**Self-propelled hot-air welder for bitumen roofing sheet**

**Who needs it and why**
- Flat-roof crews weld sheet overlaps with gas torches. Insurers and site managers increasingly forbid open flame.
- They want a walk-behind machine that heats the overlap with air, presses it shut and drives itself along.

**What it must do**
- Heat and press the whole width of a standard 100 mm overlap.
- Travel steadily at any speed from 1 to 10 m/min.
- Deliver air at up to 550 °C, adjustable.
- Press the seam with at least 200 N, and with less on soft sheet.
- Let one person take the heat out of the overlap at the end of a seam without shifting the machine, and leave nothing hot on the roof.
- Let a bitumen-fouled pressing surface be exchanged on the roof without a workshop.

**Handling**
- At most 45 kg without cord; two people carry it upstairs.
- One person wheels it to the next seam.
- Handle height adjustable by at least 150 mm.
- Packed with the handle off: within 800 x 550 x 400 mm.

**Supply and safety**
- Runs from the usual site socket: 400 V three-phase with neutral and earth, five-pole, 16 A.
- Losing a phase must never leave the heat on without air.
- Splash-proof to IPX4, since it works outdoors.

**Surroundings**
- Gritty, sticky roofs; hot bitumen; knocks in the van.

**Business**
- 300 machines a year.
- Works cost no more than €2,500; tooling no more than €25,000 in all.

---

**What the overlap asks for**

The 100 mm lap fixes most of the machine. Hot air has to reach both faces between the sheets, and pressure has to follow while the bitumen is still soft. So I need a flat nozzle inside the lap and a roller just behind it. The nozzle has to enter and leave from the side, because the sheets lie closed ahead of it and behind it.

**One roller that presses and pulls**

I could drive the transport wheels and trail a free roller. At 39 kg the machine weighs 383 N. With about 245 N on the roller, only some 138 N is left on the wheels for grip, on a gritty surface. At full ballast, driving the roller puts the larger share of the weight on the driven surface, so I do that. Two free 100 mm wheels run 310 mm ahead of it.

The roller is 100 mm across, turned from 303 stainless. Its tread is 102 mm wide, because the 1 mm chamfers at its ends would leave a 100 mm tread only 98 mm that press fully. Its web is nearly solid, so it weighs about 5.2 kg, and that mass is useful. A spare roller stands on a post in a pot at the tail, 129 mm behind the working one. From there its weight acts on the seam with a factor of (310 + 129)/310 = 1.42. A weight of about 1.5 kg goes on top. The crew takes either off for soft sheet. The spare is also the replacement for a fouled roller. A slotted brass screw with a 42 mm head holds the working roller, so it comes off by hand. A hardened scraper stands 1.5 mm behind the tread.

A worm gear motor gives 38 rpm and 10 N m. Equal 15-tooth sprockets pass that on, so top speed is 38 × π × 0.1 = 11.9 m/min and the torque is good for a pull of 10/0.05 = 200 N. How much of that the roller can grip, with 245 N on it at most, is to be tested. The motor sits up in the hood, away from bitumen, and a chain reaches down to the roller shaft. A tachogenerator lets the controller hold the speed under load.

**Getting the heat in and out**

A fixed nozzle would mean lifting the machine off every seam. A linear slide with a separate hinge would work, but it needs two sets of guides in the dirt. One 20 mm round cross shaft does both jobs: the whole blower slides 101 mm along it and swings up 80 degrees. Slid home, the shoe's thin edge reaches 53 mm to the right of the machine's datum, and the lap's near edge lies at -40 mm, 1 mm inside the tread's end. Slid out, the edge stands at -48 mm, 8 mm clear of the lap. An 80 mm stroke would leave 13 mm of shoe between the sheets.

A spring-loaded lever drops a tooth into pockets in the shaft for three positions: out, welding and parked. A heel screw resting on the beam sets the nozzle's height.

The shoe is a wedge, so the upper sheet rides up its front at 20 degrees and its inner edge at 25 degrees. The air leaves by a 4 mm slot, 78 mm ahead of the roller's centre. At 10 m/min the roller arrives 0.47 s later. A silicone belt runs beside the lap and holds the upper sheet down.

**Heat from a 16 A socket**

I use a bought 6 kW plug-in element across two phases. A three-phase element would draw only 8.7 A per phase, but it needs three contacts and at least two switched phases. The single element needs two contacts and one relay. It draws 6000/400 = 15 A; a 6.5 kW one would draw 16.25 A, slightly over the socket's rating.

At 9.8 g/s the 6 kW raise the air by 6000/(1050 × 0.0098) = 583 K, to about 600 °C. An 86 mm impeller at 18,000 rpm should supply that flow. I estimate 3.7 kPa available against 2.2 kPa needed, still to be tested.

The third phase and neutral feed both the blower motor and the 24 V supply that holds the heater relay closed. If either is lost, the relay opens; if a heater phase is lost, the element is dead. But a solid state relay can fail closed. So a contactor on the rear wall stands in both heater phases, with its coil on the blower's supply, behind the same fuse: no supply for the blower, no heat.

The nozzle, from flange to shoe, is 304 stainless, TIG welded. An 8 mm phenolic ring separates the hot end from the aluminium fan cover. A steel shield on 5 mm spacers protects the hood beside the nozzle.

**A frame that keeps things in line**

Bearing housing, gear motor, beam and far axle seat all belong to one 12.7 mm aluminium side plate. A folded box would be cheaper in metal, but the chain and nozzle alignment would then depend on its bends.

The cross beam carries the near axle lug, the blower shaft and the steering bar. Milled from solid it would need a block of about 404 x 88 x 97 mm, over 9 kg of aluminium, most of it cut away. A die-casting tool would eat the tooling budget. So it is sand cast in A356 with 7 mm walls, a 12 mm deck and draft, and only the seats are milled. Three M8 screws hold it to the side plate and two 6 mm pins locate it.

Two people carry the machine by a T-grip above the rear wall and a bridge handle on the beam's front. On stairs the whole 383 N can fall on one of them, so a grip for 300 N won't do and each is rated for 600 N. At that load the handle pulls with 600 × 39/(2 × 12) = 975 N on each of its M6 screws, and the 3 mm flange under the T-grip sees 600 × 15/(81 × 3²/6) = 74 MPa on average across its width. The peak beside the nut is higher and has yet to be worked out.

**The bar is also a lever**

Pressing on the bar tips the machine onto its wheels. With the bar extended, the grips are 338 mm ahead of the axle, so full ballast takes 245 × 310/338 = 225 N. That acts 317 mm ahead of the post: 71 N m, or 62 MPa in the 30 x 2 mm stainless tube and about 115 MPa in the lower knuckle's 18 x 11.5 mm neck. Friction alone is a poor hold for such a push, so the height clamp has a cam and pad for the stem's weight, and a steel pin in a hole every 25 mm for the user's load. Toothed knuckles hold the tilt.

**Making 300 a year**

The cost limits favour processes without tools. Hood, floor, shield and pot are laser cut, folded or rolled, then powder coated. Blower bodies are milled or turned from aluminium. The height clamp's collar and lever are laser sintered. Knuckles and outer bracket are investment cast. Besides casting patterns and simple formers, I spend tooling money on the shoe's pressed top and on the motor barrel, which is moulded in a tool that simply opens and shuts. Motors, element, bearings, chain, wheels and switches are bought.

**Putting it together**

Nozzle, bar, pot and hood are welded first. The side plate receives bearings, shaft and sprocket, then the beam, axle and wheels. Floor and rear wall follow, then electronics, gear motor, contactor and chain. The wired hood closes over them. Roller, belt, pot, scraper and the beam's handle go on from outside. The blower is built separately and lowered on its cross shaft; the steering bar comes last.

**Against the brief**

- Pressing 100 mm: met only on a perfectly straight run, with nothing to spare; the tread is 102 mm wide, and the 1 mm chamfers at its ends leave 100 mm that press fully. Any wander leaves a strip unpressed, so the tread must widen by what steering trials show.
- Heating 100 mm: missed. The slot is 95 mm wide at the sole and 89 mm at mid-height, and it stops about 11 mm short of the lap's inner edge. Only spreading air heats that strip. The slot must widen to span the whole lap and the shoe reach further in, with a longer stroke; how far, beside the belt, has to be worked out.
- Speed: 11.9 m/min at rated motor speed, enough for 10 m/min; the roller's grip and steady running from 1 to 10 m/min are to be tested.
- Air at 550 °C: to be tested; the element is sized for about 600 °C.
- Seam force: estimated at 245 N with full ballast and 153 N bare; to be tested.
- Heat out of the lap: met, then swung up and latched. The 8 mm of clearance holds only while the lap's edge runs 1 mm inside the tread's near end.
- Roller exchange: by hand, with the tail raised and the belt slipped out of its groove; whether the hand-tight screw holds is to be tested.
- Mass: 39 kg, met. Each of the two carrying grips is rated for 600 N, 1.57 times the whole 383 N; carrying by two people is to be tried.
- One-person moving: with full ballast, 225 N at the grips with the bar extended but 311 N with it pushed in; less without ballast; to be tried with users.
- Handle height: 200 mm along the bar, 177 mm vertically, met.
- Packed size: about 698 x 480 x 338 mm with the edge guide folded up and the blower swung down, its loose cable not counted, met. A parked blower stands too high.
- 16 A socket: met; the element draws 15 A on two phases, and a 2 A fuse guards the third.
- Phase loss: met by the wiring, even if the relay has failed closed, because the contactor then cuts both heater phases. Only if both have stuck is the element's thermal cut-out all that is left.
- IPX4: missed. The blower breathes past an open motor and bare coils, so the machine is IP20. It needs a baffled cover over the inlet, and a splash test of the whole machine. How much of the fan's estimated 1.5 kPa in hand the baffles may take has to be worked out. Until then it welds dry sheet only, on a 30 mA breaker, and is stored indoors.
- Grit, hot bitumen and knocks in the van: not shown. Scraper, sealed bearings and chain guard are there for them, but wear of the bare cross shaft and the nozzle's alignment after knocks need a trial.
- Cost and tooling: not costed. Folded sheet, the sand-cast beam, sintered clamp parts and bought drives serve them, but both totals must be set against the €2,500 and €25,000 before release.

One more trade-off: the blower must be swung down before the bar is folded, because a parked shoe stops the bar short. It must also be down before the machine is carried, because a parked blower's motor hangs less than 20 mm from the beam's handle and leaves no room for a hand.

The model that follows lacks the wider tread, the wider slot, with its deeper shoe and longer stroke, and the inlet's baffled cover; all of them must be made before release.

design.py (build123d, millimetres) builds the pieces and their assembly, and ends with product, the parts list, where each made piece names the folder of its shop programs. Its other words: bodies: what moves as one, the first standing still; joins: how the copies of a body hold; joints: a tree, each at 0 in the pose drawn; after: joints that move first; holds_by: the pair that keeps a setting, or hand, or load; stops: copies that meet at the end of a range; couples: gears, screws, belts and cables; rolls: how it runs on the floor; springs: their two ends; cables: drawn only; order: each copy with the way it comes from, and how far; show: about six seconds of the product at work; comes_out: pulls right out; slack: loose by nature, but captive; along: threaded on before the wire is fixed; carries: the load of its use; yearly: how many are made in a year; spec: the ratings, loads, sizes and flows of such a product; turn: leaves its place by turning. Part 1 of 3:

FILE: design.py
"""Automatic hot-air welder for bitumen sheet. It travels toward +y; the origin is on the roof under the pressure roller."""
from collections import namedtuple
from math import asin, atan2, cos, degrees, hypot, radians, sin, sqrt, tan

from build123d import *


X, Y, Z = Vector(1, 0, 0), Vector(0, 1, 0), Vector(0, 0, 1)
BASE = (Align.CENTER, Align.CENTER, Align.MIN)
SKIN, THIN, SHEET, PLATE = 1.9, 1.52, 3.04, 7.94  # stock thicknesses; a bend's inside radius is one thickness
PITCH = {3: 0.5, 4: 0.7, 5: 0.8, 6: 1, 8: 1.25, 10: 1.5}
CLEAR = {3: 3.4, 4: 4.5, 5: 5.5, 6: 6.6, 8: 9, 10: 11}
CLINCH = {4: (5.4, 7.9), 5: (6.4, 8.7)}  # shank and body of the self-clinching nuts
Bore = namedtuple("Bore", "at along d depth thread")  # a drilled hole; thread is its tapped depth


def plain(d, depth, along, places):
    return [Bore(Vector(p), along, d, depth, 0) for p in places]


def tapped(d, depth, along, places, blind=False):
    return [Bore(Vector(p), along, d, depth + 3 * PITCH[d] * blind, depth) for p in places]


def clinched(d, sheet, along, places):
    """Holes for clinch nuts, which sit on the far face."""
    return plain(CLINCH[d][0], sheet, along, places)


def aim(at, along):
    return Location(Plane(at, z_dir=along))


def polar(r, angle):
    return r * cos(radians(angle)), r * sin(radians(angle))


def drill(bores):
    for b in bores:
        with Locations(aim(b.at, b.along)):
            Cylinder(b.d / 2, b.thread or b.depth, align=BASE, mode=Mode.SUBTRACT)
            if 0 < b.thread < b.depth:
                Cylinder(round(b.d - PITCH[b.d], 1) / 2, b.depth, align=BASE, mode=Mode.SUBTRACT)


def shape(*corners):
    """A face through corners (x, y) or (x, y, radius)."""
    face = Face(Wire.make_polygon([c[:2] for c in corners]))
    for x, y, r in (c for c in corners if len(c) == 3):
        face = face.fillet_2d(r, [face.vertices().sort_by_distance((x, y))[0]])
    return face if face.normal_at().Z > 0 else -face


def bent(t, *corners, r=None):
    """The section of a bent sheet: the metal lies to the left of the line through the corners."""
    points, r = [Vector(c) for c in corners], r or t
    left = [Z.cross(b - a).normalized() for a, b in zip(points, points[1:])]
    near, far = [corners[0]], [tuple(points[0] + left[0] * t)[:2]]
    for p, a, b in zip(points[1:], left, left[1:]):
        radii = (r + t, r) if a.cross(b).Z > 0 else (r, r + t)
        near.append((p.X, p.Y, radii[0]))
        far.append((*tuple(p + (a + b) * t / (1 + a.dot(b)))[:2], radii[1]))
    return shape(*near, corners[-1], tuple(points[-1] + left[-1] * t)[:2], *far[::-1])


def prism(face, axis, start, end, mode=Mode.ADD):
    """Extrudes a face along X (drawn in y, z), Y (drawn in x, z) or Z."""
    plane = {"X": Plane.YZ.offset(start), "Y": Plane.XZ.offset(-start), "Z": Plane.XY.offset(start)}[axis]
    extrude(plane * face, amount=end - start, dir={"X": X, "Y": Y, "Z": Z}[axis], mode=mode)


def turn(*corners, mode=Mode.ADD):
    """Revolves a half section of corners (r, z) about Z."""
    revolve(Plane.XZ * shape(*corners), Axis.Z, mode=mode)


def block(x, y, z, mode=Mode.ADD):
    with Locations((x[0], y[0], z[0])):
        Box(x[1] - x[0], y[1] - y[0], z[1] - z[0], align=Align.MIN, mode=mode)


def rod(d, start, end, at=Location(), mode=Mode.ADD):
    with Locations(at * Pos(0, 0, start)):
        Cylinder(d / 2, end - start, align=BASE, mode=mode)


def inside_corners(part):
    """The edges that a casting wants rounded."""
    def hollow(edge):
        normals = [face.normal_at(edge @ 0.5) for face in part.faces() if edge in face.edges()]
        return normals[0].dot(normals[-1]) < 0.99 and part.is_inside(edge @ 0.5 + (normals[0] - normals[-1]).normalized() * 0.1)
    return part.edges().filter_by(hollow)


def make_ring(d, bore, length):
    with BuildPart() as ring:
        rod(d, 0, length)
        if bore:
            rod(bore, 0, length, mode=Mode.SUBTRACT)
    return ring.part


# ---------------------------------------------------------------- chassis, drawn about the product's origin
WHEEL_D, WHEEL_W, WHEEL_HUB, AXLE_D, AXLE_Y, AXLE_Z = 100, 46, 58, 15, 310, 50
WIDTH, TOP, UNDER, TAIL, RIDGE, FRONT, SLOPE, EAVE, LIP = 110, 254, 104, -57, 200, 335, 19, 3, 22
STEP_X, STEP_Y = -16, (56, 74)
SIDE_T = 12.7  # the side plate and all that it carries inside the hood
SIDE_OUT = WIDTH - SKIN
SIDE_IN = SIDE_OUT - SIDE_T
DECK = UNDER + SHEET
BEAM_END, BEAM_TOP, BEAM_LOW, BEAM_REAR, BEAM_FRONT, BEAM_RAKE = -308, 132, 103, 270, 348, 10
BEAM_WALL, BEAM_DECK, BEAM_BUTT, BEAM_STOCK, DRAFT = 7, 12, 16, 3, 2
LUG_X, LUG_T, LUG_R, LUG_FACE = -233, 18, 15, (-239.5, 64)  # the face is milled, up to that height
WHEEL_X = (-298, SIDE_OUT + 0.5 + WHEEL_HUB)  # the outer end of each hub
SHIELD_LOW, SHIELD_NOSE, SHIELD_TAB, SHIELD_END, SHIELD_GAP = 102, 255, 157, -51, 5  # air rises behind the shield
POT_Y, POT_LOW, POT_LEG = -129, 196, -76
ROLLER_D, ROLLER_X, SEAM, ROLLER_L, ROLLER_WEB = 100, -41, 100, 118, (24, 93)  # the tread's chamfers lie outside the seam
SHAFT_D, SHAFT_X, SHAFT_L, KEY, KEY_DEEP, KEY_TOP = 20, -15, 160, 6, 3.5, 12.8
KEYS = ((35, 32), (147, 20))  # middle and length, along the drive shaft
BEARING_D, BEARING_W, HOUSING_X, HOUSING_D, HOUSING_L, HOUSING_FLANGE = 42, 12, 55, 52, 53, 8
CHAIN_X, CHAIN_PITCH, CHAIN_LINKS, TEETH = 122, 9.525, 44, 15  # roller chain 06B
CHAIN_C = (CHAIN_LINKS - TEETH) / 2 * CHAIN_PITCH
MOTOR_Z = AXLE_Z + CHAIN_C
GUARD_W, GUARD_DEEP, GUARD_Z = 76, 40 + SKIN, (10, 230)
BELT_D, BELT_R, BELT_X, IDLER_Y, IDLER_X = 8, 46, 69, 220, 61
STRAP_Y, STRAP_W, JOCKEY_D = 120, 24, 26
JOCKEY_Z = BELT_D + JOCKEY_D / 2
SCRAPER_Y, SCRAPER_Z, SCRAPER_X, SCRAPER_BEVEL = -50.5, 60, (-36, -20, 60), 30
GRIP_AT, BEAM_GRIP_AT = Vector(WIDTH / 2, -42, TOP), Vector(-181, BEAM_FRONT, 112)
SHAFT_Y, SHAFT_Z, CROSS_D, CROSS_X = 314, 164, 20, (-284, -60)  # the cross shaft
BRACKET_X, BRACKET_FOOT, BRACKET_BASE, INNER_X, INNER_W = -270, -27.5, 7, (-78, -60), 28
BAR_X, BAR_Y, KNUCKLE_Z, FOOT_H, FOOT_LEDGE = -34, 331, 322, 15, 7
GUIDE_X, GUIDE_Z, GUIDE_OFF, GUIDE_ARM, GUIDE_UP, GUIDE_D = -71, 117, 14, 130, 17, 40
GUIDE_Y = BEAM_FRONT + 8 + GUIDE_OFF
GUIDE_SWING = GUIDE_UP + degrees(asin((GUIDE_Z - GUIDE_D / 2) / GUIDE_ARM))
PANEL = Location((0, RIDGE, TOP), (-SLOPE, 0, 0))
MAIN_AT, ROCKER_AT, POT_AT = (41, 95), (12, 34), ((49, 33), (85, 33))
SWITCH_HOLES = [(x, y) for x in (-22, 22) for y in (-22, 22)]
GLAND_AT, FUSE_AT = ((72, FRONT, 176), (14, FRONT, 170)), (44, FRONT, 150)
BOARD = Location(Plane((SIDE_IN - 8, 111, 221), -Y, -X))
BOARD_L, BOARD_W, BOARD_T, BOARD_HOLES = 130, 52, 1.6, [(x, y) for x in (-60, 60) for y in (-21, 21)]
BOARD_PLUGS = {"J1": (37, -20, 5, 2), "J2": (13, -20, 5, 2), "J3": (-47, -20, 5, 2), "J4": (-25, -20, 5, 2),  # first pin, pitch and pins: supply, motor, relay, tachogenerator
               "SW1": (27, 21, 2.5, 2), "RV1": (-8, 21, 2.5, 3), "RV2": (-49, 21, 2.5, 3)}
RELAY = Location(Plane((SIDE_IN, 210, 172), -Y, -X))
CONTACTOR, CONTACTOR_FEET = Location(Plane((27.5, TAIL + SHEET, 179), X, Y)), ((15, -24.5), (-15, 24.5))
SUPPLY = Location((40.6, 189, DECK), (0, 0, 90))
SUPPLY_HOLES = [(x, y) for x in (-52.5, 52.5) for y in (-38.5, 38.5)]

# Where the screws stand: each point lies under a head.
BEAM_SCREWS = [Vector(SIDE_OUT, y, 112) for y in (284, 306, 328)]
BEAM_PINS = [Vector(SIDE_OUT, y, 125) for y in (276, 330)]  # they locate the beam, and with it the nozzle
AXLE_SCREW = Vector(SIDE_IN + SIDE_T / 2, AXLE_Y, 26)  # it clamps the axle in its reamed hole
FLOOR_SCREWS = [Vector(SIDE_OUT, y, 119) for y in (55, 145, 235)]
WALL_SCREWS = [Vector(SIDE_OUT, -44, z) for z in (145, 220)]
HOOD_SCREWS = [Vector(WIDTH, y, 241) for y in (-44, 25, 180)]
NOSE_SCREWS = [Vector(SIDE_IN + SIDE_T / 2, FRONT, z) for z in (145, 190)]
SHIELD_SEATS = [Vector(0, -43, 241), Vector(0, -43, 115), Vector(STEP_X, 101, 115)]
SHIELD_SCREWS = [p - X * (SHIELD_GAP + SKIN) for p in SHIELD_SEATS]
POT_SCREWS = [Vector(x, -68, z) for x in (0, WIDTH) for z in (116, 238)]
HOUSING_SCREWS = [Vector(SIDE_OUT, 0, AXLE_Z) + (0, *polar(32.5, a)) for a in (45, 135, 225, 315)]
MOTOR_SCREWS = [Vector(SIDE_OUT, y, MOTOR_Z + z) for y in (-12, 12) for z in (-30, 30)]  # a key reaches them over the chain and between its runs
GUARD_SCREWS = [Vector(SIDE_OUT + GUARD_DEEP, 0, z) for z in (98, 140)]
BOARD_SCREWS = [(BOARD * Pos(*p, BOARD_T)).position for p in BOARD_HOLES]
RELAY_SCREWS = [(RELAY * Pos(x, 0, 3)).position for x in (-23.8, 23.8)]
CONTACTOR_SCREWS = [(CONTACTOR * Pos(*p, 3)).position for p in CONTACTOR_FEET]
SUPPLY_SCREWS = [(SUPPLY * Pos(*p, -SHEET)).position for p in SUPPLY_HOLES]
SWITCH_SCREWS = [(PANEL * Pos(*MAIN_AT) * Pos(*p, -SKIN)).position for p in SWITCH_HOLES]
STRAP_SCREWS = [Vector(84, STRAP_Y + y, UNDER - SHEET) for y in (-14, -2)]
SCRAPER_SLOTS = [Vector(x, -68, UNDER) for x in (-10, 15, 40)]
EARTH_SCREWS = [Vector(SIDE_IN, y, 152) for y in range(306, 249, -14)]  # one each for cord, blower, supply, hood and floor
HOOD_EARTH, FLOOR_EARTH = Vector(STEP_X + SKIN, 280, 165), Vector(20, 95, DECK)
FOOT_SCREWS = [Vector(BAR_X, y, BEAM_TOP + FOOT_H) for y in (283, 306)]
INNER_SCREWS = [Vector(sum(INNER_X) / 2, SHAFT_Y + y, BEAM_TOP - BEAM_DECK) for y in (-8, 8)]
BRACKET_SCREW = Vector(BRACKET_X + BRACKET_FOOT, SHAFT_Y, BEAM_TOP + BRACKET_BASE)
GUIDE_SCREWS = [Vector(GUIDE_X + x, BEAM_FRONT + 8, GUIDE_Z + 9) for x in (-26, 22)]
BEAM_GRIP_SCREWS = [BEAM_GRIP_AT + (x, 8, 0) for x in (-60, 60)]
SPARE_HOLES = [Vector(x, y, BEAM_TOP) for x, y in ((-230, 290), (-230, 318), (-94, 279), (-62, 291))]


def on(axis, value, points):
    """The points, moved along an axis onto a face."""
    return [p + axis * (value - p.dot(axis)) for p in points]


BEAM_TOP_HOLES = (tapped(8, BEAM_DECK, -Z, on(Z, BEAM_TOP, FOOT_SCREWS)) + tapped(6, BEAM_DECK, -Z, on(Z, BEAM_TOP, [BRACKET_SCREW]))
                  + plain(CLEAR[5], BEAM_DECK, -Z, on(Z, BEAM_TOP, INNER_SCREWS)))
BEAM_SIDE_HOLES = (tapped(6, 6, -Z, SPARE_HOLES, blind=True) + tapped(8, BEAM_BUTT + 1, -X, on(X, SIDE_IN, BEAM_SCREWS))
                   + tapped(5, 10, -Y, on(Y, BEAM_FRONT, GUIDE_SCREWS), blind=True) + tapped(6, BEAM_WALL + 1, -Y, on(Y, BEAM_FRONT, BEAM_GRIP_SCREWS)))
BEAM_PIN_HOLES, LUG_BORE = plain(6, 20, -X, on(X, SIDE_IN, BEAM_PINS)), plain(AXLE_D + 0.03, LUG_T, X, [(LUG_FACE[0], AXLE_Y, AXLE_Z)])


def make_beam(machined=True):
    """A sand-cast channel with the near axle lug; its top, front, butt and the lug's face are milled."""
    lean, rake, high = tan(radians(DRAFT)), BEAM_RAKE / (BEAM_TOP - BEAM_LOW), BEAM_TOP - BEAM_LOW
    with BuildPart() as beam:
        for z in (BEAM_LOW, BEAM_TOP + BEAM_STOCK):
            up = z - BEAM_LOW
            end, rear = BEAM_END - (high - up) * lean, BEAM_REAR - (high - up) * rake
            front, butt = (v + BEAM_STOCK + (high - up) * lean for v in (BEAM_FRONT, SIDE_IN))
            with BuildSketch(Plane.XY.offset(z)):
                add(shape((end, rear, 10), (butt, rear), (butt, front), (end, front, 10)))
        loft(ruled=True)
        for z in (BEAM_LOW, BEAM_TOP - BEAM_DECK):
            up = z - BEAM_LOW
            end, rear = BEAM_END + BEAM_WALL - 1 + up * lean, BEAM_REAR - BEAM_RAKE + BEAM_WALL + up * rake
            front, butt = BEAM_FRONT - BEAM_WALL - up * lean, SIDE_IN - BEAM_BUTT - up * lean
            with BuildSketch(Plane.XY.offset(z)):
                add(shape((end, rear, 5), (butt, rear, 5), (butt, front, 5), (end, front, 5)))
        loft(ruled=True, mode=Mode.SUBTRACT)
        fillet(beam.faces().filter_by(Plane.XY).sort_by(Axis.Z)[-2].edges(), 3)
        root, tip = BEAM_TOP - BEAM_DECK, AXLE_Z - LUG_R
        flare = (root - tip) * lean / 2 + 0.2
        lug = [shape((AXLE_Y - 24, root), (AXLE_Y - LUG_R, tip, 12), (AXLE_Y + LUG_R, tip, 12), (AXLE_Y + 24, root)),
               shape((LUG_X - LUG_T / 2 - flare, root), (LUG_X - LUG_T / 2, tip), (LUG_X + LUG_T / 2, tip), (LUG_X + LUG_T / 2 + flare, root))]
        add(Solid.extrude(Plane.YZ.offset(LUG_X - LUG_T) * lug[0], X * 2 * LUG_T) & Solid.extrude(Plane.XZ * lug[1], Y * BEAM_FRONT))
        fillet(beam.faces().filter_by(Plane.XY).sort_by(Axis.Z)[-2].inner_wires().edges(), 3)
        if machined:
            block((2 * BEAM_END, SIDE_IN), (0, BEAM_FRONT), (0, BEAM_TOP), Mode.INTERSECT)
            block((BEAM_END, LUG_FACE[0]), (0, BEAM_FRONT), (0, LUG_FACE[1]), Mode.SUBTRACT)
            drill(BEAM_TOP_HOLES + BEAM_SIDE_HOLES + BEAM_PIN_HOLES + LUG_BORE)
    return beam.part


def panel_z(y):
    return TOP - (y - RIDGE) * tan(radians(SLOPE))


SIDE_HOLES = [b for d, places in ((CLEAR[8], BEAM_SCREWS), (CLEAR[5], FLOOR_SCREWS + WALL_SCREWS + HOUSING_SCREWS), (6, BEAM_PINS))
              for b in plain(d, SIDE_T, -X, on(X, SIDE_OUT, places))]
SIDE_HOLES += [b for d, places in ((3, BOARD_SCREWS), (4, HOOD_SCREWS + RELAY_SCREWS + POT_SCREWS[2:]), (5, GUARD_SCREWS + EARTH_SCREWS), (8, [Vector(0, IDLER_Y, AXLE_Z)]))
               for b in tapped(d, SIDE_T, -X, on(X, SIDE_OUT, places))]
SIDE_EDGE_HOLES = tapped(4, 10, -Y, on(Y, FRONT - SKIN, NOSE_SCREWS), blind=True) + tapped(6, AXLE_Z - AXLE_SCREW.Z - 6, Z, [AXLE_SCREW])
AXLE_BORE = plain(AXLE_D + 0.03, SIDE_T, -X, [(SIDE_OUT, AXLE_Y, AXLE_Z)])
TENSION = 4  # the gear motor's slots take up the chain


def make_side_plate(blank=False):
    high, nose, gap = TOP - 4, FRONT - SKIN, 2.5
    with BuildPart() as plate:
        prism(shape((POT_LEG, DECK + 1, 3), (-42, DECK + 1, 6), (-42, 8, 24), (42, 8, 24), (62, 26, 20), (BEAM_FRONT - 14, 26, 16), (BEAM_FRONT, BEAM_LOW - 20, 20),
                    (BEAM_FRONT, BEAM_TOP - 2, 3), (nose, BEAM_TOP - 2), (nose, panel_z(nose) - gap, 5), (RIDGE + 1.5 / tan(radians(SLOPE)), high, 10),
                    (TAIL - 4, high), (POT_LEG, high - 6, 2)), "X", SIDE_IN, SIDE_OUT)
        if not blank:
            with BuildSketch(Plane.YZ.offset(SIDE_IN)):
                with Locations((0, AXLE_Z)):
                    Circle(HOUSING_D / 2)
                with Locations((0, MOTOR_Z)):
                    SlotCenterToCenter(TENSION, 18, rotation=90)
                with Locations([(p.Y, p.Z) for p in MOTOR_SCREWS]):
                    SlotCenterToCenter(TENSION, CLEAR[6], rotation=90)
            extrude(amount=SIDE_T, mode=Mode.SUBTRACT)
            drill(SIDE_HOLES + SIDE_EDGE_HOLES + AXLE_BORE)
    return plate.part


FLOOR_HOLES = (clinched(5, SHEET, -X, on(X, SIDE_IN, FLOOR_SCREWS)) + clinched(4, SHEET, X, [p + X * SKIN for p in SHIELD_SEATS[1:]])
               + clinched(4, SHEET, Z, on(Z, UNDER, STRAP_SCREWS)))


def make_floor():
    rear, front, flange, bend = TAIL + SHEET + 0.5, BEAM_REAR - BEAM_RAKE - 3, UNDER + 24, 2 * SHEET
    near = (SKIN, STEP_X + SKIN)
    with BuildPart() as floor:
        prism(shape((near[0] + bend, rear), (SIDE_IN - bend, rear), (SIDE_IN - bend, front), (near[1] + bend, front), (near[1] + bend, STEP_Y[1] + 1),
                    (near[0] + bend, STEP_Y[0] + 1)), "Z", UNDER, DECK)
        prism(bent(SHEET, (SIDE_IN - 3 * SHEET, UNDER), (SIDE_IN, UNDER), (SIDE_IN, flange)), "Y", 40, front)
        for x, run in zip(near, ((rear, 24), (STEP_Y[1] + 8, front))):
            prism(bent(SHEET, (x, flange), (x, UNDER), (x + 3 * SHEET, UNDER)), "Y", *run)
        block((SIDE_IN - bend - 1, SIDE_IN - 0.5), (rear, 34), (UNDER, DECK))
        block((SIDE_IN - bend - SHEET, SIDE_IN), (34, 40), (UNDER, DECK), Mode.SUBTRACT)
        prism(shape((near[0] + 0.5, 30), (near[0] + 0.5, STEP_Y[0] + 1), (near[1] + 0.5, STEP_Y[1] + 1), (near[1] + 0.5, STEP_Y[1] + 5), (10, STEP_Y[1] + 5), (10, 30)), "Z", UNDER, DECK)
        block((near[0], near[0] + bend + SHEET), (24, 30), (UNDER, DECK), Mode.SUBTRACT)
        drill(FLOOR_HOLES + plain(CLEAR[3], SHEET, Z, SUPPLY_SCREWS))
    return floor.part


# The hole in the top takes the collar of a DIN 929 M8 weld nut.
WALL_HOLES = clinched(5, SHEET, -X, on(X, SIDE_IN, WALL_SCREWS)) + clinched(4, SHEET, X, on(X, SKIN, POT_SCREWS[:2])) + plain(10.5, SHEET, -Z, [GRIP_AT - Z * SKIN])
WALL_HOLES += clinched(4, SHEET, -Y, on(Y, TAIL + SHEET, CONTACTOR_SCREWS))


def make_rear_wall():
    high, bend, face = TOP - SKIN, 2 * SHEET, TAIL + SHEET
    with BuildPart() as wall:
        prism(bent(SHEET, (SKIN + SHEET, POT_LEG), (SKIN + SHEET, TAIL), (SKIN + 4 * SHEET, TAIL)), "Z", DECK + 1, high - bend - 0.5)
        prism(bent(SHEET, (SIDE_IN - 3 * SHEET, TAIL), (SIDE_IN, TAIL), (SIDE_IN, TAIL + 24)), "Z", UNDER + 10, high - 12)
        prism(bent(SHEET, (TAIL + 28, high), (TAIL, high), (TAIL, high - 12)), "X", SKIN + bend, SIDE_IN - bend)
        block((SKIN + bend, SIDE_IN - bend), (TAIL, face), (UNDER, high - bend))
        drill(WALL_HOLES)
    return wall.part


HOOD_HOLES, HOOD_LOW = clinched(4, SKIN, X, SHIELD_SEATS[:1]), BEAM_TOP + 0.5


def hood_line(off):
    """The hood's profile, off under its outside, from the beam to the tail."""
    return [(FRONT - off, HOOD_LOW), (FRONT - off, panel_z(FRONT - off) - off / cos(radians(SLOPE)), SKIN), (RIDGE - off * tan(radians(SLOPE / 2)), TOP - off, SKIN), (TAIL, TOP - off)]


def make_hood_side():
    """Side and lip are welded under the hood's edges all along, and the seams dressed, so that no rain gets in."""
    nose = BEAM_REAR - BEAM_RAKE - 3
    with BuildPart() as side:
        prism(bent(SKIN, (STEP_X, FRONT), (STEP_X, STEP_Y[1]), (0, STEP_Y[0]), (0, TAIL)), "Z", UNDER, TOP)
        prism(shape(*hood_line(SKIN), (TAIL, UNDER), (nose, UNDER), (nose + BEAM_RAKE, HOOD_LOW, 3)), "X", STEP_X, SKIN, Mode.INTERSECT)
        drill(HOOD_HOLES + plain(CLEAR[4], SKIN, X, SHIELD_SEATS[1:]))
    return side.part

def make_hood_lip():
    with BuildPart() as lip:
        prism(shape(*hood_line(SKIN), *hood_line(LIP)[::-1]), "X", SIDE_OUT, WIDTH)
        drill(plain(CLEAR[4], SKIN, -X, HOOD_SCREWS))
    return lip.part


def make_hood():
    with BuildPart() as hood:
        prism(bent(SKIN, (FRONT, HOOD_LOW), (FRONT, panel_z(FRONT)), (RIDGE, TOP), (TAIL - EAVE, TOP)), "X", STEP_X, WIDTH)
        prism(shape((0, TAIL - EAVE), (WIDTH, TAIL - EAVE), (WIDTH, FRONT), (STEP_X, FRONT), (STEP_X, STEP_Y[1], 2 * SKIN), (0, STEP_Y[0], SKIN)), "Z", UNDER, TOP, Mode.INTERSECT)
        with BuildSketch(Plane(PANEL)):
            with Locations(MAIN_AT):
                Circle(22.5)
            with Locations(ROCKER_AT):
                Rectangle(22.2, 30.2)
            with Locations(*POT_AT):
                Circle(3.65)
        extrude(amount=-SKIN, mode=Mode.SUBTRACT)
        drill(plain(CLEAR[4], SKIN, -Y, NOSE_SCREWS) + plain(CLEAR[8], SKIN, -Z, [GRIP_AT]) + plain(CLEAR[4], SKIN, Plane(PANEL).z_dir, SWITCH_SCREWS)
              + plain(20.3, SKIN, -Y, GLAND_AT) + plain(12.3, SKIN, -Y, [FUSE_AT]))
    return hood.part

def make_heat_shield():
    high, rear, front = TOP - 2 * SKIN - 0.5, -SHIELD_GAP, STEP_X - SHIELD_GAP
    with BuildPart() as shield:
        prism(bent(SKIN, (rear, SHIELD_END), (rear, STEP_Y[0]), (front, STEP_Y[1]), (front, SHIELD_NOSE)), "Z", SHIELD_LOW, high)
        prism(shape((SHIELD_END, SHIELD_LOW, 3), (SHIELD_NOSE, SHIELD_LOW, 3), (SHIELD_NOSE, SHIELD_TAB, 14), (RIDGE + 2, SHIELD_TAB, 1), (RIDGE + 2, high, 2),
                    (SHIELD_END, high, 3)), "X", front - SKIN, 0, Mode.INTERSECT)
        drill(plain(CLEAR[4], SKIN, X, SHIELD_SCREWS))
    return shield.part


def make_chain_guard():
    half, face, bend = GUARD_W / 2, SIDE_OUT + GUARD_DEEP, 2 * SKIN
    with BuildPart() as guard:
        prism(bent(SKIN, (SIDE_OUT, -half), (face, -half), (face, half), (SIDE_OUT, half)), "Z", GUARD_Z[0] + bend + 1, GUARD_Z[1] - bend - 1)
        prism(bent(SKIN, (SIDE_OUT, GUARD_Z[0]), (face, GUARD_Z[0]), (face, GUARD_Z[1]), (SIDE_OUT, GUARD_Z[1])), "Y", bend - half, half - bend)
        drill(plain(CLEAR[5], SKIN, -X, GUARD_SCREWS))
    return guard.part


def make_pot_wall():
    r, start = WIDTH / 2, TAIL - 1
    rim = Plane((0, start, TOP - 2), z_dir=(0, POT_LOW - TOP + 2, start - POT_Y + r))
    with BuildPart() as pot:
        with BuildLine(Plane.XY.offset(UNDER)) as plan:
            Line((0, start), (0, POT_Y))
            ThreePointArc((0, POT_Y), (r, POT_Y - r), (WIDTH, POT_Y))
            Line((WIDTH, POT_Y), (WIDTH, start))
        for edge in plan.edges():
            skin = Face.extrude(edge, Z * TOP).split(rim, Keep.BOTTOM)
            outward = skin.normal_at().dot(skin.center() - Vector(r, POT_Y, 0)) > 0
            add(Solid.thicken(skin, -SKIN if outward else SKIN))
        block((r - 1.5, r + 1.5), (POT_Y - r - 1, POT_Y), (POT_LOW - 8, TOP), Mode.SUBTRACT)
        drill(plain(CLEAR[4], SKIN, X, POT_SCREWS[:2]) + plain(CLEAR[4], SKIN, -X, POT_SCREWS[2:]))
    return pot.part


POT_FLOOR_HOLES = clinched(5, SHEET, Z, SCRAPER_SLOTS[1:])


def make_pot_floor():
    r = WIDTH / 2 - SKIN
    with BuildPart() as floor:
        block((SKIN, WIDTH - SKIN), (POT_Y, POT_LEG - 30), (UNDER, DECK))
        block((SKIN + 1, WIDTH - SKIN - 1), (POT_Y, TAIL - 1), (UNDER, DECK))  # here the wall is free to spring over the coated legs
        rod(2 * r, UNDER, DECK, Pos(WIDTH / 2, POT_Y))
        drill(POT_FLOOR_HOLES + plain(10.2, SHEET, Z, [(WIDTH / 2, POT_Y, UNDER)]))
    return floor.part


SCRAPER = Location((0, SCRAPER_Y, SCRAPER_Z), (90, 0, 0))
SCRAPER_BEND = 1.5 * SHEET  # blade steel takes a wider bend; it is hardened afterwards


def make_scraper(bevel=True):
    high, (left, shoulder, right) = UNDER - SCRAPER_Z, SCRAPER_X
    with BuildPart() as scraper:
        prism(bent(SHEET, (0, 0), (high, 0), (high, 29), r=SCRAPER_BEND), "X", left, right)
        prism(shape((left, 0), (right, 0), (right, high), (shoulder, high), (shoulder, high - 9), (left, 6)), "Z", 0, 29, Mode.INTERSECT)
        with BuildSketch(Plane.XZ.offset(-high)):
            with Locations([(p.X, SCRAPER_Y - p.Y) for p in SCRAPER_SLOTS]):
                SlotCenterToCenter(3, CLEAR[5], rotation=90)
        extrude(amount=SHEET, mode=Mode.SUBTRACT)
        if bevel:
            prism(shape((0, 0), (SHEET / tan(radians(SCRAPER_BEVEL)), SHEET), (0, SHEET)), "X", left, right, Mode.SUBTRACT)
    return scraper.part


def make_belt_strap():
    half, knee, tip = STRAP_W / 2, UNDER - 40, JOCKEY_Z - 8
    with BuildPart() as strap:
        prism(bent(SHEET, (SIDE_IN - 4, UNDER), (IDLER_X, UNDER), (IDLER_X, tip)), "Y", STRAP_Y - 20, STRAP_Y + half)
        prism(shape((STRAP_Y - half, tip, half - 2), (STRAP_Y + half, tip, half - 2), (STRAP_Y + half, UNDER), (STRAP_Y - 20, UNDER),
                    (STRAP_Y - 20, knee + 20), (STRAP_Y - half, knee)), "X", IDLER_X, SIDE_IN, Mode.INTERSECT)
        drill(plain(CLEAR[4], SHEET, Z, STRAP_SCREWS) + plain(5.2, SHEET, X, [(IDLER_X, STRAP_Y, JOCKEY_Z)]))
    return strap.part


# ---------------------------------------------------------------- turned pieces of the running gear, each about its own z
def across(x, y, z, turned=0):
    return Location((x, y, z), (0, 90, turned))


def belt_groove(z):
    with Locations((0, 0, z)):
        Torus(BELT_R, BELT_D / 2, mode=Mode.SUBTRACT)
        add(make_ring(ROLLER_D + 2, 2 * BELT_R, BELT_D).moved(Pos(0, 0, -BELT_D / 2)), mode=Mode.SUBTRACT)


def make_pressure_roller():
    r, rim, bore, (near, far) = ROLLER_D / 2, BELT_R + 1, SHAFT_D / 2, ROLLER_WEB
    with BuildPart() as roller:
        turn((45.5, 0), (r - 1, 0), (r, 1), (r, SEAM + 1), (r - 1, SEAM + 2), (rim, SEAM + 3), (rim, ROLLER_L - 1), (rim - 1, ROLLER_L), (30.5, ROLLER_L), (30, ROLLER_L - 0.5),
             (30, far, 2), (bore + 1, far), (bore, far - 1), (bore, near + 1), (bore + 1, near), (45, near, 5), (45, 0.5))
        belt_groove(BELT_X - ROLLER_X)
        block((0, KEY_TOP), (-KEY / 2, KEY / 2), ROLLER_WEB, Mode.SUBTRACT)  # DIN 6885 keyway
    return roller.part


SCREW_HEAD, SCREW_HIGH, SCREW_L, SCREW_SLOT, SLOT_DEEP = 42, 10, 20, 2.4, 2


def make_roller_screw():
    r = SCREW_HEAD / 2
    with BuildPart() as screw:
        turn((0, -SCREW_L), (4, -SCREW_L), (5, 1 - SCREW_L), (5, -3), (3.9, -3), (3.9, 0), (r - 0.5, 0), (r, 0.5), (r, SCREW_HIGH - 1), (r - 1, SCREW_HIGH), (0, SCREW_HIGH))
        block((-SCREW_SLOT / 2, SCREW_SLOT / 2), (-r, r), (SCREW_HIGH - SLOT_DEEP, SCREW_HIGH), Mode.SUBTRACT)
    return screw.part


SHAFT_HOLE = tapped(10, 22, Z, [(0, 0, 0)], blind=True)
COLLAR = (ROLLER_X + ROLLER_WEB[1] - SHAFT_X, HOUSING_X - SHAFT_X)
CLIP_Z, SPACER_L, RELIEF_L = COLLAR[1] + HOUSING_L + 0.2, HOUSING_L - 2 * BEARING_W, 25
RELIEF_Z = COLLAR[1] + (HOUSING_L - RELIEF_L) / 2  # between the bearings' seats


def make_drive_shaft():
    seat, slip, outer = SHAFT_D / 2 + 0.005, SHAFT_D / 2 - 0.02, CLIP_Z + 1.3
    with BuildPart() as shaft:
        turn((0, 0), (slip - 1, 0), (slip, 1), (slip, COLLAR[0]), (13, COLLAR[0]), (13, COLLAR[1]), (seat, COLLAR[1]), (seat, CLIP_Z), (9.5, CLIP_Z), (9.5, outer),
             (slip, outer), (slip, SHAFT_L - 1), (slip - 1, SHAFT_L), (0, SHAFT_L))
        add(make_ring(SHAFT_D + 1, SHAFT_D - 0.4, RELIEF_L).moved(Pos(0, 0, RELIEF_Z)), mode=Mode.SUBTRACT)
        drill(SHAFT_HOLE)
        for z, length in KEYS:
            with BuildSketch(Plane.YZ.offset(SHAFT_D / 2 - KEY_DEEP)):
                with Locations((0, z)):
                    SlotOverall(length, KEY, rotation=90)
            extrude(amount=KEY_DEEP, mode=Mode.SUBTRACT)
    return shaft.part


def make_bearing_spacer():
    return make_ring(26, SHAFT_D + 0.2, SPACER_L)


HOUSING_FACE = SIDE_IN - HOUSING_X
HOUSING_HOLES = tapped(5, HOUSING_FLANGE, -Z, [(AXLE_Z - p.Z, p.Y, HOUSING_FACE) for p in HOUSING_SCREWS])


def make_bearing_housing():
    """The bearing at the chain is pressed in and locates the shaft; the one at the roller slides."""
    r, seat, slide, back = HOUSING_D / 2, BEARING_D / 2 - 0.005, BEARING_D / 2 + 0.008, HOUSING_FACE - HOUSING_FLANGE
    with BuildPart() as housing:
        turn((seat + 0.5, 0), (r - 0.5, 0), (r, 0.5), (r, back), (39, back), (39, HOUSING_FACE), (r - 0.04, HOUSING_FACE), (r - 0.04, HOUSING_L - 1), (r - 1, HOUSING_L),
             (seat + 0.5, HOUSING_L), (seat, HOUSING_L - 0.5), (seat, HOUSING_L - BEARING_W), (18.5, HOUSING_L - BEARING_W), (18.5, BEARING_W + 0.2), (slide, BEARING_W + 0.2), (slide, 0.5))
        drill(HOUSING_HOLES)
    return housing.part


POST_SEAT, POST_NECK, POST_TIP = ROLLER_WEB[0] + 0.5, 135, 158  # the spare roller's web lies on the seat


def make_ballast_post():
    r = SHAFT_D / 2 - 0.25
    with BuildPart() as post:
        turn((0, -SHEET), (5, -SHEET), (5, 0), (15, 0), (15, POST_SEAT), (r, POST_SEAT), (r, POST_NECK - 2), (r - 2, POST_NECK), (3.9, POST_NECK), (3.9, POST_NECK + 3),
             (5, POST_NECK + 3), (5, POST_TIP - 1), (4, POST_TIP), (0, POST_TIP))
    return post.part


WEIGHT_D, WEIGHT_H, WEIGHT_HOLLOW = 90, 46, (70, 28)


def make_weight():
    r, bore, deep = WEIGHT_D / 2, WEIGHT_HOLLOW[0] / 2, WEIGHT_HOLLOW[1]
    with BuildPart() as weight:
        turn((5, deep), (bore, deep, 2), (bore, 0), (r - 1, 0), (r, 1), (r, WEIGHT_H - 1.5), (r - 1.5, WEIGHT_H), (5.75, WEIGHT_H), (5, WEIGHT_H - 0.75))
    return weight.part


IDLER_L, IDLER_BORE, IDLER_NEST = 34, 14, 4.8  # the nest takes the shoulder screw's head


def make_idler():
    rim, wide, bore = BELT_R + 1, 2 * (BELT_X - IDLER_X), IDLER_BORE / 2
    with BuildPart() as idler:
        turn((9, 0), (rim - 1, 0), (rim, 1), (rim, wide - 1), (rim - 1, wide), (13, wide, 2), (13, IDLER_L - 0.5), (12.5, IDLER_L), (7.5, IDLER_L), (bore, IDLER_L - 0.5),
             (bore, IDLER_NEST), (9, IDLER_NEST))
        belt_groove(wide / 2)
    return idler.part


DISC_BORE, WHEEL_BORE = 6.03, 9  # reamed for a shoulder screw, and H7 for a sintered bush


def make_disc(d, wide, hub, length, bore=DISC_BORE):
    """A small wheel that runs on a shoulder screw of 6 mm."""
    r = d / 2
    with BuildPart() as disc:
        turn((bore / 2, 0), (r - 0.5, 0), (r, 0.5), (r, wide - 0.5), (r - 0.5, wide), (hub / 2, wide, 0.8), (hub / 2, length), (bore / 2, length))
    return disc.part


def make_belt_roller():
    return make_disc(JOCKEY_D, 10.5, 12, 11.7)


def make_axle_washer():
    with BuildPart() as washer:
        turn((3.3, 0), (15, 0), (15, 3), (14, 4), (6.72, 4), (3.3, 0.58))  # seat of an ISO 10642 head, M6
    return washer.part


AXLE_L = WHEEL_X[1] - WHEEL_X[0] + 0.4
AXLE_HOLES = tapped(6, 15, Z, [(0, 0, 0)], blind=True) + tapped(6, 15, -Z, [(0, 0, AXLE_L)], blind=True)


def make_axle():
    with BuildPart() as axle:
        rod(AXLE_D, 0, AXLE_L)
        drill(AXLE_HOLES)
    return axle.part


# ---------------------------------------------------------------- guide disc, about its pivot
GUIDE = Location((GUIDE_X, GUIDE_Y, GUIDE_Z))
GUIDE_BLOCK_HOLES = tapped(6, 12, -X, [(0, 0, 0)]) + plain(CLEAR[5], 8, -Y, [p - GUIDE.position for p in GUIDE_SCREWS])


def make_guide_block():
    with BuildPart() as piece:
        prism(shape((-34, -14, 3), (30, -14, 3), (30, 15, 3), (-34, 15, 3)), "Y", -GUIDE_OFF - 8, -GUIDE_OFF)
        prism(shape((-12, -14, 1), (0, -14, 1), (0, 15, 1), (-12, 15, 1)), "Y", -GUIDE_OFF, 10)
        drill(GUIDE_BLOCK_HOLES)
    return piece.part


GUIDE_ARM_HOLES = tapped(5, PLATE, X, [(0, *polar(GUIDE_ARM, GUIDE_UP))])


def make_guide_arm():  # its two heels meet the block, folded up and folded down
    reach = GUIDE_OFF - 0.1
    heel = [(2, 9), (-reach, 11), (-reach, 9.5), (-7, 2)]
    with BuildPart() as arm:
        with BuildSketch(Plane.YZ):
            with Locations(Rot(0, 0, GUIDE_UP) * Pos(GUIDE_ARM / 2, 0)):
                SlotCenterToCenter(GUIDE_ARM, 20)
            add([shape(*heel), Rot(0, 0, GUIDE_SWING) * shape(*[(y, -z) for y, z in heel])])
        extrude(amount=PLATE)
        drill(GUIDE_ARM_HOLES + plain(8.2, PLATE, X, [(0, 0, 0)]))
    return arm.part


def make_guide_disc():
    return make_disc(GUIDE_D, 3, 14, 19.7)


# ---------------------------------------------------------------- cross shaft and its brackets, about the shaft's axis
BLOWER_X, STROKE, PITCH_DOWN, PARK, RISE = -208, 101, 36, 80, 76  # RISE: from the cross shaft to the blower's axis
HOLDER_X, BUSH_D, BUSH_FLANGE, LATCH_X, POCKET, POCKET_R = (-60.5, -0.5), 23, 1.5, -32, (11.4, 8), 7
DROP = SHAFT_Z - BEAM_TOP
POCKETS = [(BLOWER_X + LATCH_X, 0), (BLOWER_X + LATCH_X + STROKE, 0), (BLOWER_X + LATCH_X, -PARK)]  # swung down, welding, parked
CROSS_L, CROSS_BAR, SLEEVE_L = CROSS_X[1] - CROSS_X[0], CROSS_D - 0.04, INNER_X[0] - (BLOWER_X + STROKE + HOLDER_X[1] + BUSH_FLANGE)  # ground to f7
CROSS_HOLE = tapped(5, CROSS_D, -Y, [(0, CROSS_D / 2, sum(INNER_X) / 2 - CROSS_X[0])])


def make_cross_shaft():
    r = CROSS_BAR / 2
    with BuildPart() as shaft:
        turn((0, 0), (r - 0.7, 0), (r, 2), (r, CROSS_L - 2), (r - 0.7, CROSS_L), (0, CROSS_L))
        for x, angle in POCKETS:
            with BuildSketch(Plane(Rot(0, 0, angle) * Location(Plane((0, POCKET_R, x - CROSS_X[0]), Z, Y)))):
                RectangleRounded(*POCKET, 1.7)
            extrude(amount=CROSS_D, mode=Mode.SUBTRACT)
        drill(CROSS_HOLE)
    return shaft.part


BOSS_L, BOSS_R, WEB, CAST_R = 22, 15, 12, 0.5
BRACKET_BORE = plain(CROSS_D, BOSS_L, -X, [(0, 0, 0)])
BRACKET_HOLES = plain(CLEAR[6], BRACKET_BASE, -Z, [(BRACKET_FOOT, 0, BRACKET_BASE - DROP)]) + tapped(6, BOSS_R, -Z, [(-7, 0, BOSS_R)])


def make_outer_bracket(holes=True):
    base, toe, half = BRACKET_BASE - DROP, BRACKET_FOOT - 8, 26
    with BuildPart() as bracket:
        prism(shape((-half, -DROP), (half, -DROP), (half, base), (14, 4), (-14, 4), (-half, base)), "X", toe, 0)
        prism(shape((0, -DROP), (0, 4), (-WEB, 4), (-WEB, 0), (toe, base), (toe, -DROP)), "Y", -half, half, Mode.INTERSECT)
        prism(shape((5.5 - half, base, 2), (half - 5.5, base, 2), (8.5, 4), (-8.5, 4)), "X", toe, -WEB, Mode.SUBTRACT)
        rod(2 * BOSS_R, -BOSS_L, 0, across(0, 0, 0))
        fillet(inside_corners(bracket.part), CAST_R)
        if holes:
            drill(BRACKET_BORE + BRACKET_HOLES)
    return bracket.part


INNER_L = INNER_X[1] - INNER_X[0]
INNER_HOLES = tapped(5, 12, Z, [(INNER_L / 2, p.Y - SHAFT_Y, -DROP) for p in INNER_SCREWS], blind=True) + plain(CLEAR[5], 6, -Y, [(INNER_L / 2, INNER_W / 2, 0)])
INNER_BORE, INNER_SPOT = plain(CROSS_D, INNER_L, -X, [(INNER_L, 0, 0)]), plain(4, 1.5, Y, [(INNER_L / 2, -INNER_W / 2, 6 - DROP)])


def make_inner_bracket():
    half = INNER_W / 2
    with BuildPart() as bracket:
        prism(shape((-half, -DROP), (half, -DROP), (half, half, 7), (-half, half, 13)), "X", 0, INNER_L)
        drill(INNER_HOLES + INNER_BORE + INNER_SPOT)
    return bracket.part


SLEEVE_HOLE = tapped(5, 7, -Y, [(0, 15, SLEEVE_L / 2)])


def make_stop_sleeve():
    with BuildPart() as sleeve:
        turn((10.05, 0), (14.5, 0), (15, 0.5), (15, SLEEVE_L - 0.5), (14.5, SLEEVE_L), (10.05, SLEEVE_L))
        drill(SLEEVE_HOLE)
    return sleeve.part


# ---------------------------------------------------------------- blower: z is its axis, toward the nozzle
PIVOT = Location((BLOWER_X, SHAFT_Y, SHAFT_Z), (90 + PITCH_DOWN, 0, 0))  # holder and lever are drawn about this
BLOWER = PIVOT * Pos(0, RISE, 0)
FAN_D, FAN_Z, FAN_WALL, CHAMBER_D, IMPELLER_D, BLADES = 120, (-12, 22), 8, 100, 86, 9  # the inside
SEAT = RISE - FAN_D / 2
COVER_Z, RING_Z, COLLAR_Z, COLLAR_D, FLANGE_D = 34, 42, 66, 80, 84
GASKET, TUBE_D, TUBE_WALL, TUBE_END, CAP_L = 1.5, 60, 1.5, 264, 40
FLANGE_Z = COLLAR_Z + GASKET
BARREL_D, BARREL_END, BARREL_WALL, BARREL_NEST, BARREL_FLANGE = 65, -142, 3, 16, 4
LATCH_PIN, LATCH_LIFT, SPRING_Y, SPRING_Z, SLOT_FLOOR = (16, -23), 10, 32, (-25, -8), -6
HOLDER_SCREWS = [Vector(x, -SEAT, 16.5) for x in (-54, -26)]
COVER_SCREWS = [Vector(*polar(55.5, a), FAN_Z[1] + 6) for a in (45, 135, 225, 315)]
NOZZLE_SCREWS = [Vector(*polar(35.5, a), FLANGE_Z + SHEET) for a in (45, 135, 225, 315)]
COLLAR_R, GUIDE_RING_Z = 34.5, 11
COLLAR_SCREWS = [Vector(*polar(COLLAR_R, a), GUIDE_RING_Z) for a in (30, 150, 270)]  # they clamp steel sleeves, and so earth the collar
BARREL_SCREWS = [Vector(*polar(39, a), FAN_Z[0] - BARREL_FLANGE) for a in (30, 150, 270)]
FAN_MOTOR_SCREWS = [Vector(x, 0, FAN_Z[0] + FAN_WALL) for x in (-11, 11)]


def leaning(forward, up):
    """A place ahead of and above the cross shaft, as (y, z) of the holder."""
    return tuple(Vector(0, forward, up).rotate(Axis.X, -90 - PITCH_DOWN))[1:]


HOLDER_HOLES = plain(CLEAR[5], 2 * SEAT, Y, HOLDER_SCREWS)
CHEEK_X, LATCH_SLOT = (LATCH_X - 8.5, LATCH_X + 8.5), 8.4
HOLDER_BORE = plain(BUSH_D, HOLDER_X[1] - HOLDER_X[0], -X, [(HOLDER_X[1], 0, 0)])  # H7, for wrapped bushes to ISO 3547
HEEL, HEEL_OUT = (-26, -25), DROP - 0.15  # the heel screw sets the nozzle's height
HEEL_HOLE = tapped(5, 10, Vector(0, *leaning(0, 1)), [(-9, *leaning(*HEEL))], blind=True)
PIN_BORE, LEVER_BORE = plain(4.97, CHEEK_X[1] - CHEEK_X[0], -X, [(CHEEK_X[1], *LATCH_PIN)]), plain(5.03, PLATE, X, [(-PLATE / 2, *LATCH_PIN)])


def make_tool_holder():
    """The heel screw meets the beam when the blower is down, the cheeks' toe when it is parked."""
    back, low = HEEL
    heel, toe = [(*leaning(back - 7, low + 13), 4), leaning(back - 7, low), leaning(back + 8, low)], leaning(*polar(45, PARK - degrees(asin(HEEL_OUT / 45))))
    with BuildPart() as holder:
        prism(shape((-SEAT, -SEAT, 3), (SEAT, -SEAT, 3), (SEAT, FAN_Z[1] - 1), *heel, (-SEAT, 21)), "X", *HOLDER_X)
        prism(shape((-SEAT, -12), toe, (10, -44, 6), (23, -30, 5), (23, -23, 3), (SEAT, -15, 7), (SEAT, 0), (0, 0)), "X", *CHEEK_X)
        drill(HOLDER_BORE + PIN_BORE + HOLDER_HOLES + HEEL_HOLE)
        block((LATCH_X - LATCH_SLOT / 2, LATCH_X + LATCH_SLOT / 2), (-30, 30), (-50, SLOT_FLOOR), Mode.SUBTRACT)
    return holder.part

def make_locking_lever():
    """Its tapered tooth lies in a pocket of the cross shaft, whose push passes through the pin; lifted, its nose meets the fan housing."""
    pin, seat = Vector(LATCH_PIN), SPRING_Z[0]
    nose = tuple(pin + (Vector(22, FAN_Z[0] - 0.1) - pin).rotate(Axis.Z, -LATCH_LIFT))[:2]
    root, tip = POCKET[1] / 2 - 0.3, POCKET[1] / 2 - 0.65
    tooth = [leaning(11.5, root), leaning(POCKET_R + 0.1, tip), leaning(POCKET_R + 0.1, -tip), leaning(11.5, -root), (*leaning(24, -root), 3)]
    with BuildPart() as lever:
        prism(shape(*tooth, (8, -35, 8), (36, -33, 14), (44, -44, 20), (46, -56, 1.5), (51, -55, 1.5), (50.5, -40, 20), (40, seat, 1),
                    (SPRING_Y + 2, seat), (SPRING_Y + 2, seat + 4), (SPRING_Y - 2, seat + 4), (SPRING_Y - 2, seat), (25, seat), nose, (19, nose[1] - 1), (10, -17, 4)),
              "X", -PLATE / 2, PLATE / 2)
        drill(LEVER_BORE)
    return lever.part


SPRING_D, SPRING_WIRE, SPRING_FREE, SPRING_FITTED = 11.5, 1, 24, SPRING_Z[1] - SPRING_Z[0]


def make_lever_spring():
    """The room that the coil fills."""
    return make_ring(SPRING_D, SPRING_D - 2 * SPRING_WIRE, SPRING_FITTED)


FAN_FLOOR = FAN_Z[0] + FAN_WALL
INLETS, FAN_EARTH = [Vector(polar(22, a)) for a in (45, 90, 135, 180, 225, 315)], Vector(0, -22, FAN_Z[0])
FAN_HOLES = tapped(4, 10, -Z, on(Z, FAN_Z[1], COVER_SCREWS), blind=True) + tapped(4, FAN_WALL, Z, on(Z, FAN_Z[0], BARREL_SCREWS)) + tapped(5, FAN_WALL, Z, [FAN_EARTH])
SPRING_SEAT = plain(12.5, SPRING_Z[1] - FAN_Z[0], Z, [(LATCH_X, SPRING_Y - RISE, FAN_Z[0])])
FAN_SEAT_HOLES = tapped(5, 10, Y, [(p.X, -FAN_D / 2, p.Z) for p in HOLDER_SCREWS], blind=True)
# The element's leads never meet the impeller: they run in a channel under the barrel's lobe, through the wall, and in a channel behind the shroud
CHANNEL_R, CHANNEL_W, CHANNEL_DEEP, LEADS = (20, 58), 12, 3.5, [Vector(55, y, FAN_Z[0]) for y in (-2.8, 2.8)]

FAN_FLOOR_HOLES = [b for d, places in ((CLEAR[4], FAN_MOTOR_SCREWS), (14, INLETS)) for b in plain(d, FAN_WALL, Z, on(Z, FAN_Z[0], places))]
PILOT_BORE, LEAD_HOLES = plain(12, FAN_WALL, Z, [(0, 0, FAN_Z[0])]), plain(4, FAN_Z[1] - FAN_Z[0], Z, LEADS)
WINDOW, WINDOW_Z, WINDOW_TURN, WINDOW_DEEP = (16, 22), 7, 16, 5


def channel(z):
    with BuildSketch(Plane.XY.offset(z), mode=Mode.PRIVATE) as plan:
        with Locations((sum(CHANNEL_R) / 2, 0)):
            RectangleRounded(CHANNEL_R[1] - CHANNEL_R[0], CHANNEL_W, 3.3)
    return plan.sketch


def make_fan_housing():
    r = FAN_D / 2
    with BuildPart() as housing:
        with BuildSketch(Plane.XY.offset(FAN_Z[0])) as plan:
            Circle(r)
            add([shape((-r, -r, 2), (0, -r), (0, 0), (-r, 0)), shape(polar(56, 113), polar(63, 121), polar(63, 149), polar(56, 157))])
            with Locations(polar(55.5, 45)):
                Circle(9)
            fillet(plan.vertices().filter_by(lambda v: v.Y > 1 and abs(hypot(v.X, v.Y) - r) < 0.01), 8)
        extrude(amount=FAN_Z[1] - FAN_Z[0])
        rod(CHAMBER_D, FAN_FLOOR, FAN_Z[1], mode=Mode.SUBTRACT)
        extrude(channel(FAN_Z[0]), amount=CHANNEL_DEEP, mode=Mode.SUBTRACT)
        drill(FAN_HOLES + FAN_SEAT_HOLES + FAN_FLOOR_HOLES + PILOT_BORE + LEAD_HOLES + SPRING_SEAT)
        with BuildSketch(Plane(Rot(0, 0, -WINDOW_TURN) * Location(Plane.YZ.offset(WINDOW_DEEP - r)))):
            with Locations((0, WINDOW_Z)):
                RectangleRounded(*WINDOW, 3.5)
        extrude(amount=-2 * WINDOW_DEEP, mode=Mode.SUBTRACT)
    return housing.part


BLADE_H, IMPELLER_T, IMPELLER_END, IMPELLER_Z = 8, 4, 16, FAN_FLOOR + 1.5


def make_impeller():  # a nut clamps it against the shaft's shoulder
    r, back = IMPELLER_D / 2, BLADE_H + IMPELLER_T
    with BuildPart() as impeller:  # it is balanced to G6.3 by spot drilling its back
        turn((3, BLADE_H), (r, BLADE_H), (r, back), (8, back, 2), (8, IMPELLER_END - 0.5), (7.5, IMPELLER_END), (3, IMPELLER_END))
        with BuildSketch():
            with PolarLocations(31.5, BLADES):
                SlotOverall(22, 2.4)
        extrude(amount=BLADE_H)
    return impeller.part


THROAT, VANES, VANE_T, VANE_Z, DOME_R = 48, 6, 2, (GUIDE_RING_Z + 2, FAN_Z[1] - SKIN), 13
GUIDE_RING_HOLES = plain(CLEAR[4], VANE_Z[1] - GUIDE_RING_Z, Z, COLLAR_SCREWS)


def make_guide_ring():
    """Its vanes take the swirl out of the air and lead it in to the throat; its disc and dome shut the impeller off from the element's socket."""
    r, top = IMPELLER_D / 2, FAN_Z[1] + 2
    with BuildPart() as ring:
        turn((0, top - 2), (10, top - 2), (10, GUIDE_RING_Z), (r, GUIDE_RING_Z), (r, VANE_Z[0]), (DOME_R, VANE_Z[0]), (DOME_R, top, 3), (0, top))
        with BuildSketch(Plane.XY.offset(VANE_Z[0])) as plan:
            with PolarLocations(0, VANES, 30):
                SlotArc(Edge.make_three_point_arc(polar(r - 1.5, -30), (COLLAR_R, 0), polar(21.5, 14)), VANE_T)
            with PolarLocations(COLLAR_R, 3, 30) as bosses:
                Circle(4.5)
            fillet(plan.vertices().filter_by(lambda v: min((Vector(v) - p.position).length for p in bosses.local_locations) < 4.6), 3.3)
        extrude(amount=VANE_Z[1] - VANE_Z[0])
        drill(GUIDE_RING_HOLES)
        with Locations(*COLLAR_SCREWS):
            Cone(4.48, 0, 4.48, align=BASE, mode=Mode.SUBTRACT)  # seat of an ISO 10642 head, M4
    return ring.part


def make_shroud():
    with BuildPart() as shroud:
        add(make_ring(CHAMBER_D - 0.4, THROAT, SKIN))
        drill(plain(CLEAR[4], SKIN, Z, on(Z, 0, COLLAR_SCREWS)))
    return shroud.part


COVER_HOLES = plain(CLEAR[4], 6, -Z, COVER_SCREWS) + plain(CLEAR[4], COVER_Z - FAN_Z[1], -Z, on(Z, COVER_Z, COLLAR_SCREWS))


def make_fan_cover():
    r, face = FAN_D / 2, FAN_Z[1]
    with BuildPart() as cover:
        turn((THROAT / 2, face), (r, face), (r, face + 6, 1), (51, face + 6), (42, COVER_Z), (THROAT / 2, COVER_Z))
        extrude(channel(face), amount=CHANNEL_DEEP, mode=Mode.SUBTRACT)
        drill(COVER_HOLES)
    return cover.part


RING_HOLES = plain(6.2, RING_Z - COVER_Z, -Z, on(Z, RING_Z, COLLAR_SCREWS))


def make_insulating_ring():
    with BuildPart() as ring:
        turn((THROAT / 2, COVER_Z), (COLLAR_D / 2 - 0.5, COVER_Z), (COLLAR_D / 2 - 0.5, RING_Z), (THROAT / 2, RING_Z))
        drill(RING_HOLES)
    return ring.part


ELEMENT_FOOT, ELEMENT_END, SOCKET_FOOT, SOCKET_Z, PRONG_X = (62, 8), 196, (60, 4), (38, 52), 18
ELEMENT_PEG = Vector(0, 27.5, COLLAR_Z - ELEMENT_FOOT[1])  # one hole takes the pegs of element and socket
COLLAR_HOLES = (tapped(4, 10, -Z, on(Z, COLLAR_Z, NOZZLE_SCREWS), blind=True) + tapped(4, 12, Z, on(Z, RING_Z, COLLAR_SCREWS), blind=True)
                + plain(3.4, ELEMENT_PEG.Z - RING_Z, Z, on(Z, RING_Z, [ELEMENT_PEG])))
